We sell pool equipment to private owners and want a cordless pool cleaning robot of our own.
Owners tell us that they dislike mains cables at the water, heavy lifting, and getting into the pool to fetch a machine.

1. It scrubs and vacuums the floor, walls and waterline of pools up to 3.6 m deep. Protection is IP68 at that depth.
2. It cleans the floor for 6 hours on one charge. It charges from our stock charger: 21 V, 2.9 A, four-pin M12 A-coded plug.
3. It cleans a strip at least 340 mm wide and travels at 0.4 m/s or more.
4. On the floor it moves at least 180 L/min of water. It holds at least 4 L of debris, and the owner empties it without tools.
5. The body fits a shelf bay 610 mm long, 480 mm wide and 280 mm high. The robot weighs no more than 10.5 kg.
6. Handles: 180 N upward on the main handle, 90 N upward on one at each side, and 70 N on that of the debris container.
7. The owner commands it by phone while it works at the bottom, and brings it up without entering the water.
8. A 5.6 mm test finger can't touch the pump's moving parts, even with the debris container out. A dealer clears hair from the pump with hand tools and without opening the electronics.
9. It lives outdoors, in sun and chlorinated water.
10. We plan 20,000 a year at a middle price, so cost matters, but not above reliability.
11. We are a plastics moulder with hand assembly. Our moulds may have side slides, but no unscrewing or collapsing cores. Nothing may need adjusting at the bench.

## Design

**What the water asks for**

At 3.6 m the water presses with 1000 × 9.81 × 3.6 = 35 kPa. I design the sealed parts for 50 kPa. The robot must sink, yet weigh little under water, or it can't climb a wall. In air it weighs about 92 N, so 180 N on the main handle is about twice its dry weight.

**A flooded hull round one dry box**

A sealed hull of roughly 280 × 440 × 200 mm would displace over 20 L and need more than 10 kg of ballast. I let the hull flood and keep one main box inside it dry. It holds the battery, main board, both drive motors and the pump motor.

The box and its lid are glass-filled PBT with 4 mm walls. A 3 mm O-ring lies in a groove 2.3 mm deep, squeezed by 23%, under eighteen screws. At full depth the water pushes the lid home with 0.234 × 0.1475 m × 35 kPa = 1.2 kN, so the screws mainly hold the seal on land.

The flooded hull is also the pump's suction chamber. Water enters by a floor inlet of 124 × 24 mm, lifts a flap, passes a mesh basket and reaches the propeller. The hull's main joints are held to 0.3 mm. I estimate that about four fifths of the flow then pass through the basket.

**Pump: the jet must also press**

A jet to the rear would help travel, but it would not hold the robot on a wall. I send it out through the lid. At 250 L/min through a 68 mm outlet, the thrust is 4.2 kg/s × 1.15 m/s = 4.8 N, and the suction adds to it.

The propeller is 68 mm across with a pitch of 44 mm. At 2,000 rpm it would move 3,318 mm² × 44 mm × 33 per second = 290 L/min without slip. I expect about 200. The motor is rated at 0.16 N m and 3,000 rpm, against an estimated need of 0.15 N m, which has to be measured.

A slotted cage below the propeller and a ring guard above it keep fingers out. Two screws free the guard and one nut the propeller. The rear cover is notched 11 mm clear of each screw's axis, so a driver reaches them once the basket is out.

**Travel: two motors, four driven wheels**

Four gearmotors would add about 1 kg and two more shaft seals. Instead each side has one motor, and a toothed track carries the drive forward. The sprockets have 35 and 21 teeth and the tyres radii of 80 and 48 mm. Both ratios are 1.67, so neither tyre scrubs. The track is moulded 7.5 mm short on 1,000 mm, which tensions it on fixed centres.

A motor on the wheel's own axis would stand where the battery is. An 18-tooth pinion in a 72-tooth ring gear moves it 38 mm forward and gives a further 4:1. The motor's 0.6 N m becomes 2.4 N m, or about 2.2 after losses: 27 N at the tread on each side. Its 240 rpm become 60 rpm, or 0.50 m/s.

The wheel runs on a separate 12 mm stub axle of 316 steel, so the sealed shaft carries only the tooth load of about 47 N. With the overhang I estimate 160 N on its 608 bearing, far below the bearing's rating. The bearing is pressed into the empty box first. The shaft then slides through and is bonded, so no pressing force goes through the gearmotor.

**The brush has its own motor**

A roller driven from the wheels would slow down whenever the robot does. A belt from the sealed box would have to run some 300 mm past the basket. I put a 28 mm gearmotor in its own welded can under the brush hood.

A 16:24 belt turns 300 rpm and 0.35 N m into 200 rpm and about 0.5 N m. The fins move at 0.65 m/s, faster than the robot travels. The roller is 383 mm long, and its twelve fins reach 1.3 mm below the tyres. The belt runs on fixed centres, set by a spigot, so nobody tensions it.

**Battery and charger**

The charger's 21 V means five lithium cells in series. Four in parallel, of 4.5 Ah each, give 18.5 V × 18 Ah = 333 Wh. The charging path has a diode, so I count on 17 Ah per charge. Floor cleaning takes about 2.8 A and then lasts 17 / 2.8 = 6.07 hours. Twenty upright 21700 cells fit between the rear wheels. A charge takes a little over 6 hours.

**Radio and recovery**

Radio does not carry through metres of water. The aerial therefore rides in a white float on a 5.7 m tether, which is also the line for drawing the robot up. At full depth a tether of 3.6 m would have only some 0.15 m of slack, and the float could trail the robot by √(3.6² − 3.45²) = 1.0 m before it dipped. With 5.7 m it can trail by 4.5 m. A toothed clamp and a crimped stop take the pull before the gland does.

**Trim**

Closed-cell foam on the left balances the brush motor. More foam in the lid's crown raises the centre of buoyancy. I estimate 4 N of weight left under water and 8 N of hold on a wall, so the tyres need a friction of about 0.5.

**Materials and processes**

At 20,000 a year nearly all the plastic pieces are injection moulded, with draft, even walls and side slides only.

- Outer covers, chassis and wheels are ASA, for the sun. Handles are PC-ABS. Gears are acetal, tyres and tracks TPU.
- Box seats for motor, bearing and seal are bored in line after moulding, because the shafts need them true.
- Axles and roller pins are turned. Flaps and gasket are die cut. Foam, roller tube and sleeve are sawn to length.
- Motors, cells, bearings, seals, bushes, belt, sonars and sockets are bought.

**The basket's handle**

The handle lies flat round the back of the lid and latches the basket. Raised, it stops on two tails, about 15 mm below the pivot. With 70 N at the grip, 141 mm away, each tail takes 70 × 141 / 2 / 15 = 330 N. On its 5 × 4 mm heel that is 16 MPa.

**Cables, assembly and service**

The brush and sonar leads plug into one M12 and two M8 sockets on the box lid, so the box is closed and leak tested by itself. Leads inside it have a fold of slack for plugging in.

The box goes into the chassis, then the brush head and the shell. Wheels and tracks follow while no fender is in the way, then the rear cover, handle and basket. In service a track comes off together with its rear wheel. A battery change means opening the box.

**Check against the brief**

1. Floor and walls: to be tested. Hold on the wall is the main risk, and every litre that rises above the water adds 10 N. Waterline: not met, as half a litre already asks for a friction of (4 + 5) / 8 = 1.1. The pump needs a stronger motor and propeller, sized for the volume that comes out there, and foam to offset their weight, at a cost in weight and price. For 9 / 0.5 = 18 N of hold it draws about 3 A × (18 / 8)^1.5 = 10 A, so the pack's 12 A cut-off must rise too. Depth and IP68: shaft seals are rated at 1 bar; the box, the brush motor's can and the float are to be proved at 0.5 bar.
2. Six hours on the floor: expected with new cells, with 1% to spare; to be tested. Ageing soon uses that up, so cells of 5 Ah must replace those of 4.5 Ah. With every motor at its rating the pack lasts about 3 hours. Charger: met.
3. Strip 383 mm (limit 340) and speed 0.50 m/s (limit 0.4): met.
4. Flow: about 200 L/min expected, to be tested. About 160 of it passes through the basket. Whether the 180 counts there is still to be asked; if so, the pump must run faster, on a larger battery. Basket about 5 L (limit 4), emptied without tools: met.
5. About 550 × 430 × 245 mm (limit 610 × 480 × 280) and 9.4 kg (limit 10.5): met.
6. Main and side handles: to be tested. In a fast lift the hull still holds some 11 L, and 92 + 108 = 200 N exceeds the 180 N. Its draining time is to be worked out, and the drain slots enlarged to suit. Basket handle: not met, as I expect first yield at about 70 N, which leaves no reserve. Its tails and pins, and the lid's 2 mm walls that stop them, must be thicker, by a sum still to be done, or a full basket may drop on a foot; the lid's pockets grow with them, and its foam is cut back.
7. Phone and recovery: to be tested. The long tether drags and tangles more than a short one, and at full speed its drag may still dip the float, so that the phone loses contact. A trial at 3.6 m has to settle that before release; if the float dips, it must be larger.
8. Finger: met, with gaps of 5.3 mm at most against its 5.6 mm. Hair removal with hand tools: met.
9. Sun and chlorine: ASA suits the sun, but the PC-ABS handles need a UV-stabilised grade. Chlorine attacks acetal gears and NBR seals in time; life to be tested, and the material changed if it is short.
10. Price: not costed.
11. Moulds with slides only, and fixed centres throughout: met.

**Not ready for the waterline or a full basket**

The model that follows is still without the changes in points 1, 2, 6 and 9. All four hold up its release, the handle first, because it can hurt someone.

design.py (build123d, millimetres) builds the pieces and their assembly, and ends with product, the parts list, where each made piece names the folder of its shop programs. Its other words: bodies: what moves as one, the first standing still; joins: how the copies of a body hold; joints: a tree, each at 0 in the pose drawn; stops: copies that meet at the end of a range; couples: gears, screws, belts and cables; rolls: how it runs on the floor; cables: drawn only; order: each copy with the way it comes from, and how far; show: about six seconds of the product at work; along: threaded on before the wire is fixed; beside: lies by the product; limbs: a latch, tab or flap that bends as part of its piece; yearly: how many are made in a year; spec: the ratings, loads, sizes and flows of such a product; drives: what moves each axis. Part 1 of 4:

FILE: design.py
"""Cordless pool cleaning robot with a roller brush, four wheels on two tracks, a propeller pump and a mesh basket.

The origin is on the floor under the middle of the rear axle. The robot faces -y; its left side is +x.
Body mouldings are drawn in that frame; whatever turns is drawn about its own z axis.
"""

import functools
import math
from bisect import bisect
from itertools import accumulate

from build123d import *


# ---- Mouldings and screws
WALL = 3.0  # covers and chassis
THIN = 2.5  # lid, basket, cheeks and caps
DRAFT = 1.0
PIN_DRAFT = 0.6  # bosses, ribs and core pins
LEAD_IN = 30  # the chamfer at the mouth of a seal's bore
PILOT, CLEAR, BOSS, WELL = 3.3, 4.6, 9.0, 9.6  # for 4.2 tapping screws: pilot, clearance hole, boss, room for the head
SMALL_PILOT, SMALL_CLEAR, SMALL_BOSS = 2.3, 3.3, 6.5  # for 2.9 tapping screws
SCREW, LONG_SCREW, SMALL_SCREW = 16, 22, 9.5  # lengths
VENT = 4  # holes that let the air out of lid, handles and cheeks as the robot sinks
SCREW_SEAL, SEAL_SEAT_D, SEAL_SEAT_H, SEAL_BOSS = (3, 1), 5.4, 0.75, 8.6  # bore and cord of the O-ring under each motor screw's head, its seat and boss
CUP_D, CUP_H, STOP_D, STOP_H = 11.4, 10, 8, 4  # a cup in which a lead is potted, and the stop that is crimped on the lead there

# ---- Wheels and tracks
REAR_R, FRONT_R, TYRE = 80, 48, 6
TYRE_BORE = 0.99
WHEEL_X = 150  # inner face of all four wheels; the sizes below run outward from it
FLANGE_T, WEB_AT, RIM_END, WHEEL_W = 2.5, 27, 54, 57
HUB_D, HUB_FROM, HUB_TO = 20, 0.3, 34
TRACK_PITCH, TRACK_TEETH, REAR_TEETH, FRONT_TEETH = 12.5, 80, 35, 21
TRACK_FROM, TRACK_W = 3, 23
TRACK_LAND, TRACK_BACK, TRACK_TOOTH, TRACK_LUG = 1.0, 1.5, 3.0, 3.3  # inside and outside the pitch line; heights of tooth and lug
TRACK_SHORT = 7.5  # moulded so much short of its way round the sprockets, for about 10 N of tension
REAR_PITCH_R, FRONT_PITCH_R = (n * TRACK_PITCH / math.tau for n in (REAR_TEETH, FRONT_TEETH))
DISH_R, DISH_DEPTH, CAP_SCREW_R, FRONT_CAP_SCREW_R, CAP_ANGLES = 59, 13, 52, 28, (90, 210, 330)
REAR_CAP_SEAT = 47
WEB_HOLES, WEB_HOLE_D = 6, 7  # each wheel floods and drains through its web
AXLE_D, AXLE_SHANK_D, AXLE_SHANK, AXLE_COLLAR_D, AXLE_COLLAR, AXLE_JOURNAL = 12, 10, 22, 16, 2, 36.4
AXLE_DRILL, AXLE_HOLE, AXLE_TAPPED, BUSH_D, BUSH_L = 3.3, 15, 11, 14, 7
RUNNING, TIGHT, EASE = 0.06, 0.08, 0.5  # turned pieces: clearance, interference, chamfers
AXLE_X = 147  # end of the bosses that carry the stub axles
MODULE, PINION_TEETH, RING_TEETH, GEAR_FACE, PINION_L, BACKLASH = 1.5, 18, 72, 8, 12, 0.3
GEAR_CENTRES = MODULE * (RING_TEETH - PINION_TEETH) / 2
PINION_ANGLE = 195  # from the line through both axles, a whole number of the ring's teeth


def belt_centres(length, big, small):
    """The distance between two pulleys of these pitch radii in a belt of that length."""
    rest = length - math.pi * (big + small)
    return (rest + math.sqrt(rest ** 2 - 8 * (big - small) ** 2)) / 4


WHEELBASE = belt_centres(TRACK_PITCH * TRACK_TEETH, REAR_PITCH_R, FRONT_PITCH_R)
RAKE = math.degrees(math.asin((REAR_R - FRONT_R) / WHEELBASE))
FRONT_Y = -WHEELBASE * math.cos(math.radians(RAKE))
DRIVE_Y = GEAR_CENTRES * math.cos(math.radians(RAKE + PINION_ANGLE))
DRIVE_Z = REAR_R + GEAR_CENTRES * math.sin(math.radians(RAKE + PINION_ANGLE))

# ---- Skin of shell and rear cover
# height at y = SKIN_Y, slope, nose, tail, half widths ahead of and behind the waist, nose corner across and along, tail corner across and along
SKIN = [(34, 0.00, -448, 81, 132, 147, 108, 68, 42, 42),
        (86, 0.00, -436, 77, 130, 145, 108, 70, 42, 42),
        (120, 0.02, -398, 66, 126, 140, 110, 78, 46, 46),
        (146, 0.06, -382, 53, 119, 131, 112, 90, 56, 56),
        (164, 0.09, -370, 33, 114, 122, 112, 97, 68, 66),
        (173, 0.10, -364, -16, 112, 118, 110, 99, 86, 76),
        (192, 0.12, -352, -25, 107, 110, 106, 101, 98, 90),
        (224, 0.12, -332, -33, 99, 99, 98, 98, 98, 98)]
SKIN_Y = -120
WAIST = (-340, -278)  # the skin narrows here for the front wheels
SEAM_TOP, SEAM_FOOT = (-122, 216), (-134, 45)  # y and z of the seam between green and black
SKIRT_Z, COVER_FOOT = 45, 80.5
STEP_Y, STEP_Z = -82, 190  # the step in the rear cover that the rear handle stands on
FENDER_R, FENDER_ARC, FENDER_X, FENDER_END, FENDER_ROOT_Z = 87, 31, 146, 198, 128
SHOULDER_X, SHOULDER_Y, SHOULDER_Z, SHOULDER_LEAN = 94, -42, 144, 20  # the hollow in each side of the rear cover
TETHER_EXIT, GROMMET_D = (110, 20), 8
NOSE_SONAR, SIDE_SONAR = (0, -361, 156), (-101, -298, 172)
POD_R, SONAR_D = 15, 12

# ---- Chassis
FLOOR_Z, RIM_Z, BELLY_R = 14, 86, 40
CHASSIS_W, CHASSIS_NOSE_W, CHASSIS_FRONT, CHASSIS_REAR = 139, 123, -378, 70
INLET_Y, INLET_W, INLET_L = -240, 124, 24
GASKET_W, GASKET_T, GASKET_Z = 5, 5, 20.5  # the foam ring round the inlet and the ledge that it lies on; the basket squeezes it by 30%
SHELL_SCREWS, SHELL_SEAT = [(s * 115, y) for s in (1, -1) for y in (-255, -148)], 142
HOOD_SCREWS = [(x, -360) for x in (-100, -45, 45, 100)]
COVER_SCREWS, COVER_SEAT = [(s * 80, 61.5) for s in (1, -1)], 96
BOX_FEET = [(s * 102, y) for s in (1, -1) for y in (-98, -30)]
STRIP_Y, STRIP_W, STRIP_H, STRIP_SCREWS = -212, 200, 14.4, (-80, 0, 80)  # the rubber brush, which trails on the floor
LEAD_X, LEAD_CLIPS, LEAD_NOTCH_X, LEAD_Z = 98, (-205, -285), 66, 83.3  # the brush motor's lead
HULL_GAP = 0.3  # the hull is the pump's suction chamber; with its joints this close, about four fifths of the water come through the basket
DRAIN_Y, DRAIN_SLOTS, DRAIN_PITCH = -343, 10, 12  # the screws of the drain's flap, and the slots that it covers
TRIM_X, TRIM_L, TRIM_H = 110.5, 78, 143  # the foam between the left side's screw towers

# ---- Handles
GRIP_Y, GRIP_Z, GRIP_L, GRIP_H, GRIP_LEG = -175, 61, 154, 36, 22
GRIP_FOOT, GRIP_BAR, GRIP_OUT = 141, 174, 190
GRIP_SCREWS = [(u * (GRIP_L - GRIP_LEG) / 2, v * 11.3) for u in (1, -1) for v in (1, -1)]
HANDLE_W, HANDLE_END, HANDLE_BAR, HANDLE_RISE = 101, 15, 15, 10
POSTS = [(s * 48, -61) for s in (1, -1)]
HANDLE_SCREWS = [(s * 71, -72) for s in (1, -1)]
HANDLE_VENTS = [(s * x, y) for s in (1, -1) for x, y in ((50, 7.5), (32, -53))]

# ---- Lid and basket
LID_Y, LID_Z, LID_TILT = -183, 208.3, 7
LID_L, LID_W, LID_H, LID_EDGE_R, LID_LEAN = 304, 198, 27, 22, 12
OPENING_IN, BASKET_IN, BAIL_IN, SKIRT_IN = 9.7, 10.6, 13.2, 13.7  # how far each lies inside the lid's outline
PIVOT_Y, PIVOT_H, PIVOT_D, BAIL_SWING = -172, 8.5, 11, 1.6
BAIL_T = 3.5  # walls of the basket's handle
PIVOT_CORES, PIVOT_CORE_D = (81, 87.5), 2.5  # holes that core each of its pins out from below
TAIL_X, TAIL_T, TAIL_L, HEEL, HEEL_L = 76.2, 5, 17, 7, 4  # a tail on each pin: inner face, thickness, length; its heel under the axis, and the heel's length
TAIL_PLAY, TAIL_WALL, TAIL_ROOM = 1, 2, 31  # the lid's pocket round each tail: play, wall, and length ahead of the pin
HOOK_X, HOOK_T, HOOK_R, FIN_T = 88.9, 3.1, 11.8, 2.4
LATCH_Y, LATCH_Z, LATCH_W, LATCH_CATCH = -41.9, 228.6, 5, 0.8  # tip of the barb that holds the handle flat
BASKET_REAR, BASKET_Z, BASKET_TOP, BASKET_DRAFT = -126, 27, 215, 1.5
TIERS = [(40, 82), (86, 128), (132, 172)]
SIDE_WINDOWS = [(-166, -139), (-201, -170), (-236, -207), (-264, -240), (-286, -268)]
FRONT_WINDOWS, REAR_WINDOWS = [(3, 27), (31, 52)], [(2, 34), (38, 68)]
MESH_T, MESH_TOP = 0.3, 177
BARBS, BARB_OUT, BARB_H = (-228, -194), 2.5, 5.8  # the lid carries the basket on four barbs that reach through its wall
LID_FOAM_W, LID_FOAM_L, LID_FOAM_V, AIRWAY_W, AIRWAY_H = 144, 102, -2, 6, 3  # the foam in the lid's crown, its place along the lid, and the groove that leads air past it
LID_VENTS = [(0, -136), (43, -84), (-43, -84)]  # at the crown of each room under the lid
CLIP_Y, CLIP_L, CLIP_X, CLIP_SCREW_X, BOTTOM_T = -222, 20, 85.6, 75.5, 3
CLIP_T, CLIP_FOOT, CLIP_BARB, CLIP_TAB, LUG_H = 1.6, 2, 1.5, 26, 12
CHIMNEY_TOP, FLAP_T, FLAP_SCREWS, FLAP_SCREW_Y = 56, 1.5, (-45, 0, 45), -218

# ---- Pump
PUMP_Y, OUTLET_D, OUTLET_Z, LOUVRES = -84, 68, 240, 5
DUCT_Z, DUCT_TOP, DUCT_D, DUCT_POSTS = 184, 210, 71, [(s * 45, -98) for s in (1, -1)]
CAGE_Z, CAGE_RING, CAGE_SLOTS = 146, 6, 32  # the cage before the propeller; its slots stop a 5.6 mm finger
GUARD_TOP, GUARD_H, GUARD_HUB, GUARD_RINGS = 213, 4.5, 10, (16, 22.7, 29.4)  # the guard behind it; its gaps are 5.2 at most
GUARD_ROOM, GUARD_ROOM_R = 11, 6  # the rear cover keeps so far from the axis of each guard screw; the radius of that corner
PROP_Z, PROP_D, PROP_HUB, PROP_H, PROP_PITCH, BLADES = 188, 68, 20, 18, 44, 3
PUMP_FACE = 158

# ---- Sealed box, all
BOX_W, BOX_FRONT, BOX_REAR, BOX_WALL = 117, -110, 37.5, 4  # inside, at the rim
BOX_Z, BOX_RIM, BOX_ROOF, BOX_FLANGE, BOX_FLANGE_T = 20, 104, 121, 16, 4.5
CORD, GROOVE_W, GROOVE_DEPTH, GROOVE_OUT = 3, 3.9, 2.3, 3.75
BOX_SCREWS = [(x, y) for y in (BOX_FRONT - 11, BOX_REAR + 11) for x in range(-100, 101, 40)] + [(s * (BOX_W + 11), y) for s in (1, -1) for y in (-72, -15.5, 20)]
MOTOR_D, MOTOR_PCD, MOTOR_PILOT, SHAFT_D, SHAFT_FLAT = 42, 35, 19, 8, 3
DRIVE_FACE, DRIVE_L, PUMP_L, MOTOR_GRIP, PILOT_FIT = 115.6, 84, 72, 7, 0.04
BEARING_X, SEAL_OD, SEAL_W = 119, 22, 7  # 608 bearing and 8 x 22 x 7 lip seal in one bore
BEARING_PRESS, SHAFT_SLIP = 0.04, 0.02  # the bearing is pressed into the bore's inner end; the gearmotor's shaft, 8 -0.01/-0.03, slides through it
SHIELD_X = BEARING_X + 2 * SEAL_W + 1.4
TURRET_D, TURRET_DRAFT = MOTOR_D + 10.4, 0.7
BRUSH_SOCKET, SONAR_SOCKETS, GLAND = (98, -88), [(72, -92), (-98, -92)], (20, -38)  # on the roof
CLAMP_AT, CLAMP_SCREWS, CLAMP_Z, IN_CLAMP = (102, -4), (-7, 7), 130, 125.5  # the tether's clamp: its place, screws and seat, and the tether's height in it
CLAMP_PITCH, CLAMP_BITE = 8, 0.4  # of its teeth
CONSOLE_Y, CONSOLE_Z, CONSOLE_LEAN, CONSOLE_W, CONSOLE_FRONT, CONSOLE_TOP, CONSOLE_PITCH = 28.5, 141, 25, 49, -16, 170, 31
CONSOLE_RIBS = (11.5, 16.3)
LENS_V, LENS_W, LENS_H, LENS_T, LAMPS, LAMP_D = 21.5, 46, 12, 2, (-16.5, -5.5, 5.5, 16.5), 3  # up the console from its controls
BOARD_T = 1.6
MAIN_Y, MAIN_Z, MAIN_W, MAIN_L = -66, 32, 184, 78
MAIN_HOLES = [(x, y) for x in (-87, 0, 87) for y in (-34, 34)]
MAIN_PLUGS = {"battery": (-16, 28), "panel": (18, 30), "tether": (0, 18), "left drive": (17, 2), "right drive": (-17, 2), "pump": (0, -20),
              "brush": (78, -6), "nose sonar": (78, -24), "side sonar": (-78, -24)}
PANEL_Y, PANEL_Z, PANEL_W, PANEL_L, PANEL_HOLES = 1.5, 154.4, 78, 25, [(-33, -5), (33, -5)]
PANEL_PLUGS = {"main": (10, -7), "switch": (23, -7)}

# ---- Battery
CELL_D, CELL_L, CELL_PITCH, CELL_COLUMNS, POCKET_D = 21.5, 70.2, 22.8, 10, 21.7  # size 21700 over its sleeve; the pockets take the fattest
PACK_Y, PACK_Z = 11, 29.5
HOLDER_H, HOLDER_LIP, HOLDER_FOOT, EAR_Y, EAR_Z = 8.5, 1.5, 5.5, -29.5, 5.5
HOLDER_BOSSES, HOLDER_EARS, KEEPER_X = (-CELL_PITCH, 3 * CELL_PITCH), (-CELL_PITCH, CELL_PITCH / 2), 4.5 * CELL_PITCH  # the ears lie between the drive motors
LINK_T, LINK_W, LINK_END, LINK_HOLE = 0.2, 31, 6.25, 6
BMS_W, BMS_L, WIRE_HOLE, WIRE_PITCH = 124, 42, 1.7, 5.4
BMS_PADS = {"plus": (55, 0), "minus": (-55, 11), "load": (-6, 15), "charger": (9, 9), "tap 1": (-57, -12), "tap 2": (-51, 17.5), "tap 3": (12, -12), "tap 4": (57, 16)}

# ---- Brush head
ROLLER_Y, ROLLER_R, ROLLER_L, FINS, TUBE_D, TUBE_WALL = -437, 31, 383, 12, 32, 1.8
FIN_ROOT, FIN_TIP, BRUSH_BEND = 1.6, 0.9, 1.3  # each fin reaches so far below the tyres, and bends on the floor with about 2 N as it passes
ROLLER_Z = ROLLER_R - BRUSH_BEND
PLUG_T, PLUG_DEPTH, SLEEVE_BORE = 2, 20, TUBE_D - 0.7
HOOD_X, CHEEK_X = 198, 215
HOOD_LIP, HOOD_TOP, HOOD_REAR, HOOD_FOOT, RIDGE_Z, RIDGE_X = 70, 94, -383, 24, 105, 186
HOOD_HUMP_R, HOOD_NOSE = 26, -466
RIDGE = [(-432, HOOD_TOP, 2), (-436, RIDGE_Z, 4), (-450, RIDGE_Z, 5), (-459, 88, 8)]
DECK_REAR, DECK_W, RIB_X, RIB_END, VENTS, DECK_SLOT = -346, 124, 72, -420, 8, (117, -394)
WING = [(DECK_W, -385), (182, -385), (162, -362, 40), (134, DECK_REAR, 4), (DECK_W, DECK_REAR)]
WING_Z, WING_RISE = 66, 0.58
CHEEK_TOP, CHEEK_BEVEL, CHEEK_BEVEL_Z = 87, 5, 58
CHEEK = [(-456, 13.5, 14), (-424, 13.5, 20), (-410, 22, 20), (-377, 21, 8), (-384, 56, 30), (-382, 76, 14), (-396, CHEEK_TOP, 14), (-453, CHEEK_TOP, 9), (-464, 42, 20)]
CHEEK_SCREWS, CHEEK_SEAT = [(-442, 76), (-389, 32), (-390.5, 70)], 9.5  # the first two bosses are also the pilots of the cheek
CHEEK_VENT = (-428, 81.5)  # through the hood's end wall
BELT_PITCH, BELT_TEETH, BELT_W, BELT_X, MOTOR_PULLEY_TEETH, ROLLER_PULLEY_TEETH = 3, 55, 6, 199.7, 16, 24  # HTD 165-3M on fixed centres
BELT_CENTRES = belt_centres(BELT_PITCH * BELT_TEETH, *(n * BELT_PITCH / math.tau for n in (ROLLER_PULLEY_TEETH, MOTOR_PULLEY_TEETH)))
BELT_ANGLE = 53
BRUSH_Y = ROLLER_Y + BELT_CENTRES * math.cos(math.radians(BELT_ANGLE))
BRUSH_Z = ROLLER_Z + BELT_CENTRES * math.sin(math.radians(BELT_ANGLE))
BRUSH_FACE, BRUSH_D, BRUSH_L, BRUSH_PCD, BRUSH_SHAFT, CAN_D, CAN_L = 184, 28, 68, 22, 6, 34, 78
CAN_FEET_R, CAN_SPIGOT = 13, 14.4  # the motor's head stands on the hood's end wall on four feet round a spigot
PIN_D, PIN_FROM, PIN_SHOULDER, PIN_END, PIN_FLAT_AT, PIN_FLAT, PIN_JOURNAL = 8, 175.5, 205.4, 211.3, 198.5, 3, 6
PULLEY_END, BUSH_X = 207.2, 208.5  # the pulley, between end wall and bush, locates the roller; the other end floats by 2 each way

# ---- Float and tether
FLOAT_W, FLOAT_H, FLOAT_R, FLOAT_BASE, FLOAT_CAP, FLOAT_SEAM, FLOAT_COLLAR = 126, 38, 15, 28, 22, 0.8, 4
FLOAT_AT, FLOAT_TURN = (570, -622), 20
RADIO_W, RADIO_L, RADIO_Z, RADIO_HOLES = 96, 26, -8, [(-42, 0), (14, 0)]
TETHER_D, BEAD_D, CONNECTOR_D, CONNECTOR_L = 5, 12, 18, 86

UP, DOWN, LEFT, RIGHT, BACK, AHEAD = (0, 0, 1), (0, 0, -1), (1, 0, 0), (-1, 0, 0), (0, 1, 0), (0, -1, 0)
SIDES = (1, -1)
NOSE_Z = HOOD_TOP + HULL_GAP
FAR = 600
LID = Plane((0, LID_Y, LID_Z), LEFT, (0, -math.sin(math.radians(LID_TILT)), math.cos(math.radians(LID_TILT))))
PIVOT_V = (PIVOT_Y - LID_Y + PIVOT_H * math.sin(math.radians(LID_TILT))) / math.cos(math.radians(LID_TILT))
PIVOT_Z = LID.from_local_coords((0, PIVOT_V, PIVOT_H)).Z
CONSOLE = Plane((0, CONSOLE_Y, CONSOLE_Z), RIGHT, (0, math.cos(math.radians(CONSOLE_LEAN)), math.sin(math.radians(CONSOLE_LEAN))))
PODS = [Plane(NOSE_SONAR, LEFT, (0, -1, 0.012)), Plane(SIDE_SONAR, AHEAD, (-1, 0, 0.012))]
WINDOW = Plane(CONSOLE.from_local_coords((0, LENS_V, 0)), RIGHT, CONSOLE.z_dir)


# ---------------------------------------------------------------- features that many pieces use

def slope(degrees):
    return math.tan(math.radians(degrees))


def polar(r, degrees):
    return r * math.cos(math.radians(degrees)), r * math.sin(math.radians(degrees))


def outline(corners, inset=0.0, plane=Plane.XY):
    """A sketch from corners (u, v, radius), given anticlockwise and moved in by inset."""
    points, spans = [Vector(*c[:2]) for c in corners], []
    for k, b in enumerate(points):
        before, after = (b - points[k - 1]).normalized(), (points[(k + 1) % len(points)] - b).normalized()
        turn = math.atan2(before.cross(after).Z, before.dot(after))
        b = b + Vector(-before.Y - after.Y, before.X + after.X) * (inset / (1 + before.dot(after)))
        radius = max(corners[k][2] - math.copysign(1, turn) * inset, 0.4) if any(corners[k][2:]) else 0
        run = radius * abs(math.tan(turn / 2))
        spans.append((b - before * run, before, b + after * run, run))
    edges = []
    for (start, way, end, run), following in zip(spans, spans[1:] + spans[:1]):
        edges += [Edge.make_tangent_arc(start, way, end)] if run else []
        edges += [Edge.make_line(end, following[0])] if (end - following[0]).length > 1e-5 else []
    return plane * Face(Wire(edges))


def rectangle(u0, u1, v0, v1, radius=0):
    return [(u0, v0, radius), (u1, v0, radius), (u1, v1, radius), (u0, v1, radius)]


def pad(corners, start, end, draft=0.0, inset=0.0, plane=Plane.XY):
    """The outline extruded from start to end along the plane's normal, narrowing by its draft."""
    ends = (start, inset), (end, inset + abs(end - start) * slope(draft))
    if not draft:
        return Solid.extrude(outline(corners, inset, plane.offset(start)), plane.z_dir * (end - start))
    return Solid.make_loft([outline(corners, i, plane.offset(h)).outer_wire() for h, i in ends], ruled=True)


def across(corners, x0=-FAR, x1=FAR, draft=0.0, inset=0.0):
    """A side profile (y, z), extruded along x."""
    return pad(corners, x0, x1, draft, inset, Plane.YZ)


def block(x0, x1, y0, y1, z0, z1):
    return pad(rectangle(*sorted((x0, x1)), *sorted((y0, y1))), z0, z1)


def peg(point, d, length, way=UP, draft=PIN_DRAFT):
    """A round boss or core pin: d across at the point, narrowing along its way."""
    plane = Plane(origin=point, z_dir=way)
    return Solid.make_cone(d / 2, d / 2 - length * slope(draft), length, plane) if draft else Solid.make_cylinder(d / 2, length, plane)


def pilot(point, length, way=UP, d=PILOT):
    """The cored hole for a tapping screw: its nominal size lies 6 below the mouth."""
    return peg(point, d + 0.12, length, way)


def long_boss(x, y, z):
    """A boss that stands at that height and runs up into a wall, cored all the way."""
    return peg((x, y, z), BOSS - 1, 60, UP, -PIN_DRAFT) - pilot((x, y, z), 61)


def screw_seal(point, way=UP):
    """A motor screw's hole from that point on a boss, with the seat that squeezes its O-ring by a quarter."""
    return [peg(point, SEAL_SEAT_D, SEAL_SEAT_H, -Vector(way), 0), peg(point, SMALL_CLEAR + 0.1, MOTOR_GRIP + 1, -Vector(way))]


def turned(*corners):
    """A section (r, z, radius), revolved about z."""
    return Solid.revolve(outline(corners, plane=Plane.XZ), 360, Axis.Z)


def gusset(corners, y):
    """An upright rib of that outline (x, z), which thins outward."""
    xs = [c[0] for c in corners]
    return pad(corners, -y - 3, -y + 3, plane=Plane.XZ) & across(rectangle(y - 1.4, y + 1.4, -10, 300), min(xs) - 1, max(xs) + 1, PIN_DRAFT)


def both(*solids):
    """Each solid with its mirror image on the other side of the robot."""
    return [copy for solid in solids for copy in (solid, solid.mirror(Plane.YZ))]


def flatted(d, flat, start, end):
    """A shaft, or its hole, with one flat toward +x."""
    return peg((0, 0, start), d, end - start, draft=0) - block(flat, d, -d, d, start - 1, end + 1)


def keyway(length):
    """The moulded bore for a flatted 8 mm shaft: it fits at its middle, and has draft to both ends."""
    r = SHAFT_D / 2 + 0.01
    plane = Plane.XY.offset(length / 2)
    return [peg(plane.origin, 2 * r, length / 2 + 1, (0, 0, s), -0.8) & pad(rectangle(-9, SHAFT_FLAT + 0.01, -9, 9), 0, s * (length / 2 + 1), -0.8, plane=plane) for s in SIDES]


def place(point, way=UP, x=None):
    return Location(Plane(origin=point, x_dir=x, z_dir=way))


def over_lid(lift=0.0):
    """All that lies above the sloping plane on which the lid rests."""
    return pad(rectangle(-FAR, FAR, -FAR, FAR), lift, 200, plane=LID)


def oval(rear=None):
    """The lid's outline from above; with rear, that of the basket, which is cut square there."""
    r, front, end = LID_W / 2, LID_Y - LID_L / 2, LID_Y + LID_L / 2
    return rectangle(-r, r, front, end, r) if rear is None else [(-r, front, r), (r, front, r), (r, rear, 22), (-r, rear, 22)]


# ---------------------------------------------------------------- the skin

def skin_section(row, count=40):
    """Points at even steps from the tail round the left side to the nose."""
    z, rise, nose, tail, w_nose, w, nose_w, nose_l, tail_w, tail_l = row
    quarter = [k * math.pi / 80 for k in range(41)]
    plan = [(0, tail), *((w - tail_w * (1 - math.sin(t)), tail - tail_l * (1 - math.cos(t))) for t in quarter)]
    plan += [(w, tail - tail_l + (nose + nose_l - tail + tail_l) * k / 60) for k in range(1, 60)]
    plan += [*((w - nose_w * (1 - math.cos(t)), nose + nose_l * (1 - math.sin(t))) for t in quarter), (0, nose)]
    waist = [min(max((WAIST[1] - y) / (WAIST[1] - WAIST[0]), 0), 1) for _, y in plan]
    fine = [Vector(x * (1 - (1 - w_nose / w) * t * t * (3 - 2 * t)), y, z + rise * (y - SKIN_Y)) for (x, y), t in zip(plan, waist)]
    run = [0, *accumulate((b - a).length for a, b in zip(fine, fine[1:]))]
    spots = [(bisect(run, s := run[-1] * k / count) - 1, s) for k in range(1, count)]
    return [fine[0], *(fine[i] + (fine[i + 1] - fine[i]) * ((s - run[i]) / (run[i + 1] - run[i])) for i, s in spots), fine[-1]]


@functools.cache
def skin(wall=0.0):
    """The smooth body that shell and rear cover are cut from; with wall, the room inside it."""
    between = [tuple(u + (v - u) * t for u, v in zip(a, b)) for a, b in zip(SKIN, SKIN[1:]) for t in (0.25, 0.75)]
    rows = [SKIN[0], *between, SKIN[-1]]
    rings = [half + [Vector(-p.X, p.Y, p.Z) for p in half[-2:0:-1]] for half in map(skin_section, rows)]
    sections = []
    for j, ring in enumerate(rings):
        points = []
        for k, p in enumerate(ring):
            along = ring[(k + 1) % len(ring)] - ring[k - 1]
            inward = along.cross(rings[min(j + 1, len(rings) - 1)][k] - rings[max(j - 1, 0)][k]).normalized()
            level = along.cross(Vector(0, -rows[j][1], 1)).normalized()  # the first and last sections stay flat
            points.append(p + (inward if 0 < j < len(rings) - 1 else level / level.dot(inward)) * wall)
        sections.append(Wire([Edge.make_spline(points, periodic=True, parameters=list(range(len(points) + 1)))]))
    return Solid.make_loft(sections)


def behind_seam(shift=0.0):
    lean = (SEAM_TOP[0] - SEAM_FOOT[0]) / (SEAM_TOP[1] - SEAM_FOOT[1])
    y = lambda z: SEAM_FOOT[0] + shift + lean * (z - SEAM_FOOT[1])
    return across([(y(-50), -50), (FAR, -50), (FAR, 350), (y(350), 350)])


def under_shell(lift=0.0):
    """What lies below the shell's lower edge: hood, front wheels and the side handles' front legs."""
    leg, deck = GRIP_Y - GRIP_L / 2, RIM_Z + WALL + HULL_GAP
    edge = [(-FAR, NOSE_Z), (-406, NOSE_Z), (-399.5, NOSE_Z - 1.5), (-392.8, deck), (DECK_REAR + 3, deck), (DECK_REAR + 8, COVER_FOOT), (-292, COVER_FOOT), (-272, SKIRT_Z),
            (leg - 2.5, SKIRT_Z), (leg - 0.6, COVER_FOOT), (leg + GRIP_LEG + 0.6, COVER_FOOT), (leg + GRIP_LEG + 2.5, SKIRT_Z), (FAR, SKIRT_Z)]
    return across([(-FAR, -50), (FAR, -50), *edge[::-1]], inset=-lift)


def shell_body(wall=0.0):
    """The shell as a solid, with a pod and a scoop for each sonar."""
    with BuildPart() as body:
        add(skin(wall))
        for plane in PODS:
            r = POD_R - wall
            add(pad([(-r - 2, -42), (r + 2, -42), (r, r, r - 0.6), (-r, r, r - 0.6)], -wall, -40, plane=plane))
            add(peg(plane.offset(-wall).origin, 2 * (POD_R - 4 + wall), 40, plane.z_dir, -12), mode=Mode.SUBTRACT)
        add(over_lid(-wall), mode=Mode.SUBTRACT)
    return body.part


def console(grow=0.0):
    """The wedge on the box lid that carries button, relief valve and socket."""
    y = lambda z: CONSOLE_Y - (z - CONSOLE_Z) * slope(CONSOLE_LEAN)
    foot = BOX_ROOF - BOX_WALL - 1
    side = across([(-60, 60), (y(60), 60), (y(CONSOLE_TOP), CONSOLE_TOP), (-60, CONSOLE_TOP)], inset=-grow)
    return pad(rectangle(-CONSOLE_W, CONSOLE_W, CONSOLE_FRONT, BOX_REAR + 0.4, 6), foot, 200, DRAFT, -grow) & side


def shoulder(wall=0.0):
    """The hollow in the rear cover's left side, above the fender's root."""
    with BuildPart() as hollow:
        add(pad(rectangle(SHOULDER_X, 260, SHOULDER_Y, 200, 26), SHOULDER_Z - wall, STEP_Z + 1, -SHOULDER_LEAN, -0.7 * wall))
        fillet(hollow.edges().group_by(Axis.Z)[0], 11 + wall)
    return hollow.part


def cover_body(wall=0.0):
    """The rear cover as a solid."""
    half = FENDER_R * math.sin(math.radians(FENDER_ARC))
    with BuildPart() as body:
        add(skin(wall))
        add(pad(rectangle(-FENDER_X, FENDER_X, -half - 3, half - 12, 6), 60, FENDER_ROOT_Z - wall, PIN_DRAFT, wall - 0.5))  # roots of the fenders
        add(over_lid(-wall), mode=Mode.SUBTRACT)
        add(across([(STEP_Y, STEP_Z), (100, STEP_Z), (100, 260), (STEP_Y - 2.5, 260)], inset=-wall), mode=Mode.SUBTRACT)
        add(pad(rectangle(-CONSOLE_W - 3, CONSOLE_W + 3, 14, 140, 18), BOX_ROOF + 5 - wall, 220, -3, -wall), mode=Mode.SUBTRACT)  # recess for the console
        add(both(shoulder(wall)), mode=Mode.SUBTRACT)
    return body.part


# ---------------------------------------------------------------- chassis, covers and handles

def inlet(grow=0.0):
    x, y = INLET_W / 2 + grow, INLET_L / 2 + grow
    return rectangle(-x, x, INLET_Y - y, INLET_Y + y, 6 + grow)


INLET = inlet()
FLOOR_SCREWS = [(x, STRIP_Y + 6) for x in STRIP_SCREWS] + [(x, DRAIN_Y) for x in FLAP_SCREWS]


def chassis_body(wall=0.0):
    left = [(CHASSIS_NOSE_W, CHASSIS_FRONT, 20), (CHASSIS_NOSE_W, -306, 40), (CHASSIS_W, -266, 40), (CHASSIS_W, CHASSIS_REAR, 40)]
    tub = pad(left + [(-x, y, r) for x, y, r in left[::-1]], RIM_Z + bool(wall), FLOOR_Z - 1, DRAFT, wall)
    return tub & across([(CHASSIS_FRONT + 2, FLOOR_Z, 8), (CHASSIS_REAR - 2, FLOOR_Z, BELLY_R), (CHASSIS_REAR + 2.5, 120), (CHASSIS_FRONT - 2.5, 120)], inset=wall)


def towers():
    """Where the chassis has a hollow screw tower, and how high."""
    return [(x, y, SHELL_SEAT) for x, y in SHELL_SCREWS] + [(x, y, RIM_Z) for x, y in HOOD_SCREWS] + [(x, y, COVER_SEAT) for x, y in COVER_SCREWS]


def chassis_notches():
    slot = lambda y, z, r: [(y - r, z - r, r - 0.5), (y + r, z - r, r - 0.5), (y + r + 0.4, RIM_Z + 2), (y - r - 0.4, RIM_Z + 2)]
    return [*both(across(slot(0, REAR_R, 9.4), 130, FENDER_X), across(slot(DRIVE_Y, DRIVE_Z, 4.7), 130, FENDER_X)),
            pad(slot(LEAD_NOTCH_X, LEAD_Z, 2.7), -CHASSIS_FRONT - 8, -CHASSIS_FRONT + 2, plane=Plane.XZ)]


def rim_flange():
    """Closes the gap between the chassis and the skin."""
    with BuildPart() as flange:
        add(skin(WALL + HULL_GAP) & block(-FAR, FAR, DECK_REAR + 1, FAR, RIM_Z - THIN, RIM_Z))
        add(pad(rectangle(WALL - FENDER_X + 0.1, FENDER_X - WALL - 0.1, -30, 26, 3), RIM_Z - THIN, RIM_Z))  # out to the fenders' roots
    return flange.part


def grip_seats():
    legs = [GRIP_Y + s * (GRIP_L - GRIP_LEG) / 2 for s in SIDES]
    return [across(rectangle(y - GRIP_LEG / 2, y + GRIP_LEG / 2, GRIP_Z - GRIP_H / 2, GRIP_Z + GRIP_H / 2), CHASSIS_W - 2, GRIP_FOOT, DRAFT) for y in legs]


def make_chassis():
    floor = FLOOR_Z + WALL
    with BuildPart() as chassis:
        add([chassis_body(), rim_flange()])
        add(chassis_body(WALL), mode=Mode.SUBTRACT)
        add([peg((x, y, top), WELL + 2 * THIN, top - FLOOR_Z, DOWN, -PIN_DRAFT) & (block(-FAR, FAR, -FAR, 0, 0, 200) + chassis_body(1) + block(-FAR, FAR, 0, CHASSIS_REAR - 1.4, RIM_Z - 5, 200)) for x, y, top in towers()])
        add([peg((x, y, BOX_Z), WELL + 2 * THIN, WALL + 1, DOWN, -3) for x, y in BOX_FEET])
        add([pad(INLET, floor - 1, BASKET_Z + 6, DRAFT, -THIN), pad(INLET, floor - 1, GASKET_Z, DRAFT, -THIN - GASKET_W - 0.3)])
        add([peg((x, y, floor - 1), SMALL_BOSS, 8) for x, y in FLOOR_SCREWS])
        add([pad(rectangle(LEAD_X + s * 3.8 - 1.1, LEAD_X + s * 3.8 + 1.1, y - 6, y + 6), floor - 1, floor + 10, DRAFT) for y in LEAD_CLIPS for s in SIDES])
        add([pad(rectangle(-84, 84, y - 1.1, y + 1.1), floor - 1, floor + 4, DRAFT) for y in (-335, -300, -165, -135)])  # floor ribs
        add(both(*grip_seats()))
        # bosses of the front axles, each with two gussets
        add(both(peg((CHASSIS_NOSE_W - 2, FRONT_Y, FRONT_R), 18, AXLE_X - CHASSIS_NOSE_W + 2, LEFT)))
        add(both(gusset([(CHASSIS_NOSE_W - 2, FRONT_R - 28), (AXLE_X - 2, FRONT_R - 7), (AXLE_X - 2, FRONT_R + 7), (CHASSIS_NOSE_W - 2, FRONT_R + 28)], FRONT_Y)))
        add(both(peg((AXLE_X, FRONT_Y, FRONT_R), AXLE_SHANK_D, AXLE_SHANK + 1, RIGHT, 0)), mode=Mode.SUBTRACT)
        add(both(*(peg((GRIP_FOOT, GRIP_Y + u, GRIP_Z + v), CLEAR, 8, RIGHT) for u, v in GRIP_SCREWS)), mode=Mode.SUBTRACT)
        for x, y, top in towers() + [(x, y, BOX_Z) for x, y in BOX_FEET]:
            add([peg((x, y, top - WALL), WELL, top - WALL, DOWN, -PIN_DRAFT), peg((x, y, top - WALL - 1), CLEAR, WALL + 2)], mode=Mode.SUBTRACT)
        add([pad(INLET, FLOOR_Z - 1, BASKET_Z + 7, DRAFT), pad(INLET, FLOOR_Z - 1, GASKET_Z - WALL, DRAFT, -GASKET_W)], mode=Mode.SUBTRACT)
        add([pilot((x, y, FLOOR_Z), 8.7, d=SMALL_PILOT) for x, y in FLOOR_SCREWS], mode=Mode.SUBTRACT)
        with Locations((0, DRAIN_Y + FLAP_SCREW_Y - INLET_Y, 0)), GridLocations(DRAIN_PITCH, 0, DRAIN_SLOTS, 1):
            add(pad(rectangle(-3, 3, -10, 10, 2.5), floor + 1, FLOOR_Z - 1, DRAFT), mode=Mode.SUBTRACT)
        add(chassis_notches(), mode=Mode.SUBTRACT)
    return chassis.part


def make_inlet_gasket():
    """Soft, fine-pored foam: it keeps the dirty water from passing between the inlet and the basket's chimney.."""
    with BuildPart() as gasket:
        extrude(outline(inlet(THIN + GASKET_W)) - outline(inlet(THIN)), GASKET_T)
    return gasket.part


def make_shaft_shield():
    """Rides on a drive shaft, and closes the slot in the chassis that the shaft drops into."""
    top = RIM_Z - DRIVE_Z
    with BuildPart() as shield:
        add(pad(rectangle(-8, 8, -8, top, 2), 0, 1))
        add(pad([(-4.7, 5), (4.7, 5), (4.9, top), (-4.9, top)], 1, WALL, DRAFT))
        add(pad(rectangle(-4.85, 4.85, top - 2, top - 0.1), 1, 7, DRAFT))
        Hole(SHAFT_D / 2 + 0.3)
    return shield.part


def inner_wall(z):
    """How far the inside of the chassis' side wall lies from the middle, at that height."""
    return CHASSIS_W - WALL - (RIM_Z + 1 - z) * slope(DRAFT)


def trim_section():
    """From the floor up: against the chassis' wall, round the side handle's screws, and under the shell."""
    floor = FLOOR_Z + WALL
    wall = lambda h: (inner_wall(floor + h) - TRIM_X, h)
    return [(0, 0), wall(0), wall(26), (20.5, 28), (20.5, 60), wall(62), wall(95), (17, 118), (3.8, TRIM_H), (0, TRIM_H)]


def make_trim_foam():
    """It carries the brush motor's weight on the left side, so that the robot lies level in the water.."""
    with BuildPart() as foam:
        extrude(outline(trim_section()), TRIM_L / 2, both=True)
    return foam.part


def shell_opening():
    """The mouth for the basket, with a notch at each side for the handle's hook."""
    return [pad(oval(-60), 170, 240, -PIN_DRAFT, OPENING_IN + 0.3), *both(pad(rectangle(80, HOOK_X + HOOK_T + 0.6, PIVOT_Y + 3.4, PIVOT_Y + 16.3), 190, 240, -DRAFT, 0.2))]


def make_shell():
    with BuildPart() as shell:
        add(shell_body())
        feet = both(pad(rectangle(DECK_W - 0.4, FAR, -385, DECK_REAR + 2), RIM_Z, 125, DRAFT))  # the wall thickens to meet the hood's deck
        add(shell_body(WALL) - feet - [long_boss(x, y, SHELL_SEAT) for x, y in SHELL_SCREWS], mode=Mode.SUBTRACT)
        add([behind_seam(), under_shell()], mode=Mode.SUBTRACT)
        add(shell_opening(), mode=Mode.SUBTRACT)
        add([peg(plane.offset(1).origin, SONAR_D + 0.5, WALL + 2, -plane.z_dir, 0) for plane in PODS], mode=Mode.SUBTRACT)
    return shell.part


def under_cover(lift=0.0):
    """What lies below the rear cover's lower edge, which arches over the rear axle."""
    return across([(-FAR, -50), (FAR, -50), (FAR, COVER_FOOT), (9.4, COVER_FOOT), (9.1, REAR_R + 9.2, 8.5), (-9.3, REAR_R + 9.2, 8.5), (-10, COVER_FOOT), (-FAR, COVER_FOOT)], inset=-lift)


def duct_notch():
    """Room for the duct. Ahead of the step it widens, so that a driver reaches the guard's screws and the guard lifts straight out.."""
    r, front, top = DUCT_D / 2 + 3.5, -140, 240
    x, y = (v + GUARD_ROOM for v in DUCT_POSTS[0])
    return [pad([(-r, front), (r, front), (r, PUMP_Y + r, r), (-r, PUMP_Y + r, r)], STEP_Z - WALL - 1, top, -DRAFT),
            pad([(-x, front), (x, front), (x, y, GUARD_ROOM_R), (-x, y, GUARD_ROOM_R)], DUCT_TOP, top, -DRAFT)]


def fender(start=FENDER_X - 5, end=FENDER_END, inset=0.0):
    """The left fender as a solid: an arched roof over the wheel."""
    y, z = polar(FENDER_R, 90 - FENDER_ARC)
    side = [(-y - 1, FENDER_ROOT_Z - 2), (y - 14, FENDER_ROOT_Z - 2), (y - 1, REAR_R + z - 12), (y - 2, 190), (-y + 1, 190)]
    return across(side, start, end, PIN_DRAFT) & peg((start - 1, 0, REAR_R), 2 * (FENDER_R - inset), end - start + 2, LEFT)


def make_rear_cover():
    with BuildPart() as roof:
        add(fender())
        add(peg((FENDER_X - 0.6, 0, REAR_R), 2 * (FENDER_R - 4), 60, LEFT, -PIN_DRAFT), mode=Mode.SUBTRACT)
        add(pad([(0, 100), (FENDER_X - 4.4, 100), (FENDER_X - 3, 200), (0, 200)], -60, 60, plane=Plane.XZ), mode=Mode.SUBTRACT)
    bosses = [long_boss(x, y, COVER_SEAT) for x, y in COVER_SCREWS] + [peg((x, y, STEP_Z - 1), BOSS, LONG_SCREW - 1, DOWN) for x, y in HANDLE_SCREWS]
    with BuildPart() as cover:
        add(cover_body())
        add(both(roof.part))
        add(cover_body(WALL) - bosses, mode=Mode.SUBTRACT)
        add(behind_seam(0.3), mode=Mode.INTERSECT)
        add([under_cover(), console(0.5)], mode=Mode.SUBTRACT)
        add(duct_notch(), mode=Mode.SUBTRACT)
        add([pilot((x, y, STEP_Z), LONG_SCREW - 2, DOWN) for x, y in HANDLE_SCREWS], mode=Mode.SUBTRACT)
        add([peg((x, y, STEP_Z + 1), CLEAR, WALL + 2, DOWN) for x, y in POSTS], mode=Mode.SUBTRACT)
        add(peg((*TETHER_EXIT, SHOULDER_Z + 1), GROMMET_D, WALL + 2, DOWN, 0), mode=Mode.SUBTRACT)
    return cover.part


def under_handle(lift=0.0):
    return across([(-FAR, 100), (FAR, 100), (FAR, STEP_Z + HANDLE_RISE), (HANDLE_END - HANDLE_BAR, STEP_Z + HANDLE_RISE), (-50, STEP_Z), (-FAR, STEP_Z)], inset=-lift)

def rear_handle_body(wall=0.0):
    """The rear handle as a solid: a block under the back of the lid, and a bar beyond the hole for the hand."""
    foot, inner, r = STEP_Z - 1 - wall, HANDLE_W - HANDLE_BAR, LID_W / 2 - 2
    with BuildPart() as body:
        add(pad([(-HANDLE_W, STEP_Y + 0.3), (HANDLE_W, STEP_Y + 0.3), (HANDLE_W - 5, HANDLE_END, 34), (5 - HANDLE_W, HANDLE_END, 34)], foot, 245, DRAFT, wall))
        hole = pad(rectangle(3 - inner, inner - 3, -56, HANDLE_END - HANDLE_BAR, 12), foot - 1, 246, -DRAFT, -wall)
        add(hole - peg((0, LID_Y + (LID_L - LID_W) / 2, foot - 2), 2 * (r - wall) + 2, 70, UP, DRAFT), mode=Mode.SUBTRACT)
        add(over_lid(-wall - 0.3), mode=Mode.SUBTRACT)
        if not wall:
            fillet(body.faces().sort_by(LID.location.z_axis)[-1].outer_wire().edges().sort_by(Axis.Y)[1:], 3.5)
        add([peg((x, y, STEP_Z + WALL - wall * 1.5), WELL + 2 * wall * 0.8, 45, UP, -DRAFT) for x, y in POSTS + HANDLE_SCREWS], mode=Mode.SUBTRACT)
        add(peg((0, PUMP_Y, foot - 1), DUCT_D + 7 + 2 * wall, 70, UP, -DRAFT), mode=Mode.SUBTRACT)
        add(pad(rectangle(-18, 18, LATCH_Y + 2.5, -20, 4), LATCH_Z - 14 - wall, 250, -DRAFT, -wall * 1.6), mode=Mode.SUBTRACT)  # room for a finger under the basket's handle
    return body.part


def make_rear_handle():
    with BuildPart() as handle:
        add(rear_handle_body())
        add([rear_handle_body(WALL), under_handle()], mode=Mode.SUBTRACT)
        add([peg((x, y, STEP_Z + WALL + 1), CLEAR, WALL + 2, DOWN) for x, y in POSTS + HANDLE_SCREWS], mode=Mode.SUBTRACT)
        add([peg((x, y, 240), VENT, 20, DOWN, 0) for x, y in HANDLE_VENTS], mode=Mode.SUBTRACT)
    return handle.part


def side_handle_body(wall=0.0):
    """A side handle as a solid; z runs outward from the chassis."""
    half, out = GRIP_L / 2, GRIP_OUT - GRIP_FOOT
    with BuildPart() as body:
        add(pad(rectangle(-half - 5, half + 5, -GRIP_H / 2, GRIP_H / 2), -2, out + 2, DRAFT, wall))
        add(pad([(-half, -1 - 2 * wall), (half, -1 - 2 * wall), (half - 1, out, 19), (1 - half, out, 19)], -30, 30, inset=wall, plane=Plane.XZ), mode=Mode.INTERSECT)
        fillet([e for e in body.edges() if e.center().Z > 1 and e.bounding_box().size.Y < 5], 5 - wall)
    return body.part


def finger_room(grow=0.0):
    leg, bar = GRIP_L / 2 - GRIP_LEG, GRIP_BAR - GRIP_FOOT
    return pad([(-leg, -9), (leg, -9), (leg - 1, bar, 8), (1 - leg, bar, 8)], -30, 30, inset=-grow, plane=Plane.XZ)


def leg_vents():
    """Each leg floods and drains at its foot.."""
    start = GRIP_L / 2 - GRIP_LEG + 2.8
    return both(block(start, start + VENT - 0.6, -FAR, FAR, -1, 2))


def make_side_handle():
    leg, bar = GRIP_L / 2 - GRIP_LEG, GRIP_BAR - GRIP_FOOT
    inner_walls = [pad([(s * (leg + u), z) for u, z in ((0.2, -9), (2.1, -9), (2.8, 60), (-0.6, 60))][::s], -30, 30, plane=Plane.XZ) for s in SIDES]
    with BuildPart() as handle:
        add(side_handle_body())
        add(side_handle_body(WALL) - inner_walls - [long_boss(u, v, -1) for u, v in GRIP_SCREWS], mode=Mode.SUBTRACT)
        add([finger_room() & block(-leg - 0.1, leg + 0.1, -40, 40, -20, bar + 1), block(-FAR, FAR, -FAR, FAR, -20, 0)], mode=Mode.SUBTRACT)
        add(leg_vents(), mode=Mode.SUBTRACT)
    return handle.part


# ---------------------------------------------------------------- lid and basket

def arch():
    """The centre of the lid's round edge, and the radius of its crown."""
    centre = Vector(LID_W / 2, 0) - Vector(*polar(LID_EDGE_R, LID_LEAN))
    rise = LID_H - centre.Y
    return centre, (centre.X ** 2 + rise ** 2 - LID_EDGE_R ** 2) / (2 * (rise - LID_EDGE_R))


@functools.cache
def dome(wall=0.0):
    """The lid's crown as a solid: a round edge that runs into a shallow arch."""
    centre, crown = arch()
    knee = centre + (centre - Vector(0, LID_H - crown)).normalized() * (LID_EDGE_R - wall)
    foot = centre + Vector(*polar(LID_EDGE_R - wall, LID_LEAN - bool(wall) * 5))
    with BuildSketch(Plane.XZ) as section:
        with BuildLine():
            RadiusArc(foot, knee, wall - LID_EDGE_R)
            RadiusArc(knee, (0, LID_H - wall), wall - crown)
            Polyline((0, LID_H - wall), (0, foot.Y), foot)
        make_face()
    half, face = (LID_L - LID_W) / 2, section.sketch.face()
    quarter = [Pos(0, half) * Solid.revolve(face, 180, Axis.Z), Solid.extrude(Pos(0, -half) * face, (0, 2 * half, 0))]
    return LID * quarter[0].fuse(quarter[1], *(s.rotate(Axis.Z, 180) for s in quarter)).clean()


def lid_plug(inset):
    return pad(oval(), 245, 172, PIN_DRAFT, inset)


def under_dome(wall):
    """The room under the lid, continued downward."""
    return dome(wall) + pad(rectangle(-150, 150, -200, 200), -80, -0.5, plane=LID)


def handle_room():
    return across([(PIVOT_Y - 9.7, 175), (50, 175), (50, 244), (PIVOT_Y - 8.7, 244)]) - lid_plug(SKIRT_IN + 0.6)


def tail_pocket():
    """The walls round the handle's left tail. The rear one stops the raised handle."""
    foot, heel = 195, PIVOT_Z - TAIL_L + HEEL_L
    room = rectangle(TAIL_X - TAIL_PLAY, LID_W / 2, PIVOT_Y - TAIL_ROOM, PIVOT_Y + HEEL + (heel - foot) * slope(PIN_DRAFT), TAIL_PLAY)
    return pad(room, foot, 245, -PIN_DRAFT, -TAIL_WALL) - pad(room, foot, 245, PIN_DRAFT)


def make_lid():
    rear, x, r = BASKET_REAR - THIN - 0.9, LID_W / 2 - SKIRT_IN, PIVOT_D / 2 + 0.2
    with BuildPart() as skirt:  # it plugs the basket, and goes on round the back inside the handle
        add(lid_plug(SKIRT_IN - 0.1) & over_lid(-11))
        add(pad([(-120, rear - 36), (-78, rear), (78, rear), (120, rear - 36), (120, 0), (-120, 0)], 200, 240, DRAFT, -0.2) - over_lid(), mode=Mode.SUBTRACT)
        room = pad(oval(), 246, 171, -PIN_DRAFT, SKIRT_IN + THIN + 1.1) - both(tail_pocket())
        add(room - across([(rear - 1.8, 171), (rear - 0.1, 171), (rear + 0.6, 246), (rear - 3.1, 246)]) - both(pad([(x - 0.5, rear - 15), (x - 0.5, rear - 12.6), (x - 12.1, rear - 1), (x - 14.5, rear - 1)], 195, 245, -PIN_DRAFT)), mode=Mode.SUBTRACT)
        add(peg((0, PUMP_Y, OUTLET_Z + 6), DUCT_D + 2 * THIN, OUTLET_Z - GUARD_TOP + 5.5, DOWN))
        add(under_dome(0.8), mode=Mode.INTERSECT)
    with BuildPart() as lid:
        add(dome())
        add(dome(THIN) - both(block(x - 1, 105, PIVOT_Y - 11, PIVOT_Y, 190, 245)), mode=Mode.SUBTRACT)  # shoulders ahead of the handle
        add(handle_room(), mode=Mode.SUBTRACT)
        add(skirt.part)
        add(both(block(x - 1, HOOK_X - 0.8, PIVOT_Y - 10, PIVOT_Y - WALL, PIVOT_Z + WALL, 245) & dome()))  # tongues that cover the gap ahead of each pin
        add([peg((0, PUMP_Y, GUARD_TOP), DUCT_D, OUTLET_Z - WALL - GUARD_TOP), peg((0, PUMP_Y, GUARD_TOP), OUTLET_D, 60, draft=0)], mode=Mode.SUBTRACT)
        add(peg((0, PUMP_Y, OUTLET_Z), OUTLET_D + 4.4, 10, draft=0), mode=Mode.SUBTRACT)  # seat of the grille
        add([peg((x, y, OUTLET_Z + 10), VENT, 16, DOWN, 0) for x, y in LID_VENTS], mode=Mode.SUBTRACT)
        add(both(across([(PIVOT_Y - r - 0.4, 185), (PIVOT_Y + r + 0.4, 185), (PIVOT_Y + r, PIVOT_Z + r, r - 0.1), (PIVOT_Y - r, PIVOT_Z + r, r - 0.1)], 79, HOOK_X)), mode=Mode.SUBTRACT)
        barb = [(-3.9, -2.8), (-1.6, -2.8), (0, 0), (0, 0.6), (-3.1, 10.5), (-3.9, 10.5)]
        add(across([(LATCH_Y + u, LATCH_Z + v) for u, v in barb], -LATCH_W / 2, LATCH_W / 2))  # the handle clicks under it
        for y in BARBS:
            z = barb_z(y)
            add(both(pad(rectangle(x - 1, x + BARB_OUT + 0.05, y - 6.2, y + 6.2), z, 240, -DRAFT) & dome(1) & over_lid()))  # bears on the basket's rim, opposite the barb
            catch = [(-0.8, -BARB_H), (-0.3, -BARB_H), (BARB_OUT, -0.8), (BARB_OUT, 0), (0.1, 0), (0.1, 5), (-0.8, 5)]  # its root takes up the basket's side play
            add(both(pad([(x + u, z + v) for u, v in catch], -y - 6, -y + 6, plane=Plane.XZ)))
    return lid.part


def barb_z(y):
    return LID_Z + (y - LID_Y) * slope(LID_TILT) - 4


def make_lid_foam():
    """It fills the lid's crown above the basket's rim. So high up, its lift turns the sinking robot onto its wheels.
    The robot stays a little heavier than water, so that jet and suction can hold it on a wall.."""
    top, r = LID_H - THIN, arch()[1] - THIN
    with BuildPart() as foam:
        with BuildSketch():
            Rectangle(LID_FOAM_W, LID_H, align=(Align.CENTER, Align.MIN))
            with Locations((0, top - r)):
                Circle(r, mode=Mode.INTERSECT)
            with Locations((0, top)):
                Rectangle(AIRWAY_W, 2 * AIRWAY_H, mode=Mode.SUBTRACT)
        extrude(amount=LID_FOAM_L / 2, both=True)
    return foam.part


def make_outlet_grille():
    r = OUTLET_D / 2
    with BuildPart() as grille:
        add(turned((r - 2.4, -6), (r - 0.3, -6), (r + 0.35, -3.8), (r + 0.35, -WALL - 0.1), (r - 0.1, -WALL - 0.1), (r - 0.1, 0), (r + 2, 0), (r + 1.8, 2.5, 1), (r - 2.2, 2.5)))
        for k in range(LOUVRES):
            y = (k - (LOUVRES - 1) / 2) * 11
            add(pad(rectangle(-r, r, y - 1.1, y + 1.1), -6, -0.5, DRAFT) & peg((0, 0, -7), OUTLET_D - 2.4, 10, draft=0))
    return grille.part


def inside_bail():
    return Pos(0, BAIL_SWING) * pad(oval(), 245, 190, -PIN_DRAFT, BAIL_IN + 0.2)


def latch_notch():
    """The notch in the handle for the lid's barb; its floor is a ramp of 60 degrees, so that a finger's pull springs the handle free."""
    corners = [(-LATCH_CATCH - 0.4, -2.4), (0.4, 0.4), (0.6, 16), (-LATCH_CATCH - 0.4, 16)]
    return across([(LATCH_Y + u, LATCH_Z + v) for u, v in corners], -LATCH_W / 2 - 1, LATCH_W / 2 + 1)


def handle_pin():
    """The handle's left pin. Its tail, behind the lid's skirt and the basket's wall, keeps it in."""
    r = PIVOT_D / 2 - 0.1
    side = [(-TAIL_L, 0), (HEEL * slope(DRAFT) - TAIL_L, -HEEL), (HEEL_L - TAIL_L, -HEEL), (0, -r), polar(r, 105)]
    blade = [pad(rectangle(TAIL_X, TAIL_X + TAIL_T, PIVOT_Y - 2 * TAIL_L, PIVOT_Y + PIVOT_D), PIVOT_Z, PIVOT_Z + s * PIVOT_D, DRAFT) for s in SIDES]
    with BuildPart() as pin:
        add([across([(PIVOT_Y + u, PIVOT_Z + v) for u, v in side], 0, HOOK_X), peg((0, PIVOT_Y, PIVOT_Z), PIVOT_D, HOOK_X, LEFT, 0)])
        add(blade[0] + blade[1], mode=Mode.INTERSECT)  # the tail's faces are drafted both ways from the axis
        add(peg((TAIL_X + 1, PIVOT_Y, PIVOT_Z), PIVOT_D, HOOK_X - TAIL_X - 1.1, LEFT, 0))
    return pin.part


def make_basket_handle():
    """Its pins lie in slots of the lid, which two caps on the basket's rim close, instead of being sprung into holes"""
    inner, end, root = LID_W / 2 - BAIL_IN, PIVOT_H - 0.2, PIVOT_Y + HOOK_R + 3
    hook = peg((HOOK_X, PIVOT_Y, PIVOT_Z), 2 * (HOOK_R + 3.7), HOOK_T, LEFT, 0) - peg((HOOK_X - 1, PIVOT_Y, PIVOT_Z), 2 * HOOK_R, HOOK_T + 2, LEFT, 0)
    nose = across([(PIVOT_Y + 1.1, 170), (60, 170), (60, 270), (PIVOT_Y + 1.1, 270)]) + peg((-120, PIVOT_Y, PIVOT_Z), 2 * end, 240, LEFT, 0)
    with BuildPart() as handle:
        add(dome())
        knuckles = both(pad(rectangle(80, HOOK_X + HOOK_T + 0.2, PIVOT_Y - 20, root), 208, 250, -DRAFT))  # the inner wall steps out over each hook
        add(dome(BAIL_T) - Pos(0, BAIL_SWING) * pad(oval(), 245, 190, PIN_DRAFT, BAIL_IN - BAIL_T - 0.2) - knuckles, mode=Mode.SUBTRACT)
        add(inside_bail(), mode=Mode.SUBTRACT)
        add(both(*(pad(rectangle(70, HOOK_X - 0.4, PIVOT_Y - 20, root - 3), PIVOT_Z, z, -DRAFT) for z in (205, 250))), mode=Mode.SUBTRACT)
        add(nose, mode=Mode.INTERSECT)
        add(latch_notch(), mode=Mode.SUBTRACT)
        add(both(handle_pin(), block(inner + 0.2, HOOK_X + 1, PIVOT_Y, root - 2, PIVOT_Z - FIN_T / 2, PIVOT_Z + FIN_T / 2)))
        add(both(*(peg((x, PIVOT_Y, PIVOT_Z - PIVOT_H), PIVOT_CORE_D, PIVOT_H + PIVOT_D / 2 - THIN) for x in PIVOT_CORES)), mode=Mode.SUBTRACT)
        add(both(hook & pad(rectangle(HOOK_X - 0.1, 120, PIVOT_V - 2.5, PIVOT_V + 30), 0.5, -20, DRAFT, plane=LID)))
    return handle.part


def basket_body(wall=0.0, start=BASKET_Z - 5, end=BASKET_TOP + 10):
    return pad(oval(BASKET_REAR + BASKET_IN), end, start, BASKET_DRAFT, BASKET_IN + wall + (BASKET_TOP - end) * slope(BASKET_DRAFT))


def basket_windows():
    spans = [(50, 100, *span) for span in SIDE_WINDOWS] + [(*span, -340, -290) for span in FRONT_WINDOWS] + [(*span, -137, -120) for span in REAR_WINDOWS]
    return both(*(block(*span, *tier) for span in spans for tier in TIERS))


def make_basket():
    half = CLIP_L / 2 + 2
    with BuildPart() as basket:
        add(basket_body(0, BASKET_Z))
        add(both(block(80, CLIP_X, CLIP_Y - half, CLIP_Y + half, BASKET_Z, BASKET_Z + LUG_H)))  # lugs for the clips, each with two pockets
        add(both(*(block(CLIP_X - 1.8, FAR, CLIP_Y + s, CLIP_Y + s * (half - 2), BASKET_Z + 3, BASKET_Z + LUG_H - 3) for s in SIDES)), mode=Mode.SUBTRACT)
        add([basket_body(THIN), over_lid(-0.3)], mode=Mode.SUBTRACT)
        add(both(pad(rectangle(85.8, 88.1, PIVOT_Y - PIVOT_D / 2, PIVOT_Y + PIVOT_D / 2), PIVOT_Z - PIVOT_H - 2, PIVOT_Z - PIVOT_D / 2 - 0.2, DRAFT)))  # caps under the handle's pins
        add(basket_windows(), mode=Mode.SUBTRACT)
        add([block(-FAR, FAR, y - 7, y + 7, barb_z(y) - BARB_H, barb_z(y) + 0.1) for y in BARBS], mode=Mode.SUBTRACT)
    return basket.part


def make_filter_mesh():
    with BuildPart() as mesh:
        add(basket_body(THIN, BASKET_Z, MESH_TOP))
        add(basket_body(THIN + MESH_T), mode=Mode.SUBTRACT)
    return mesh.part
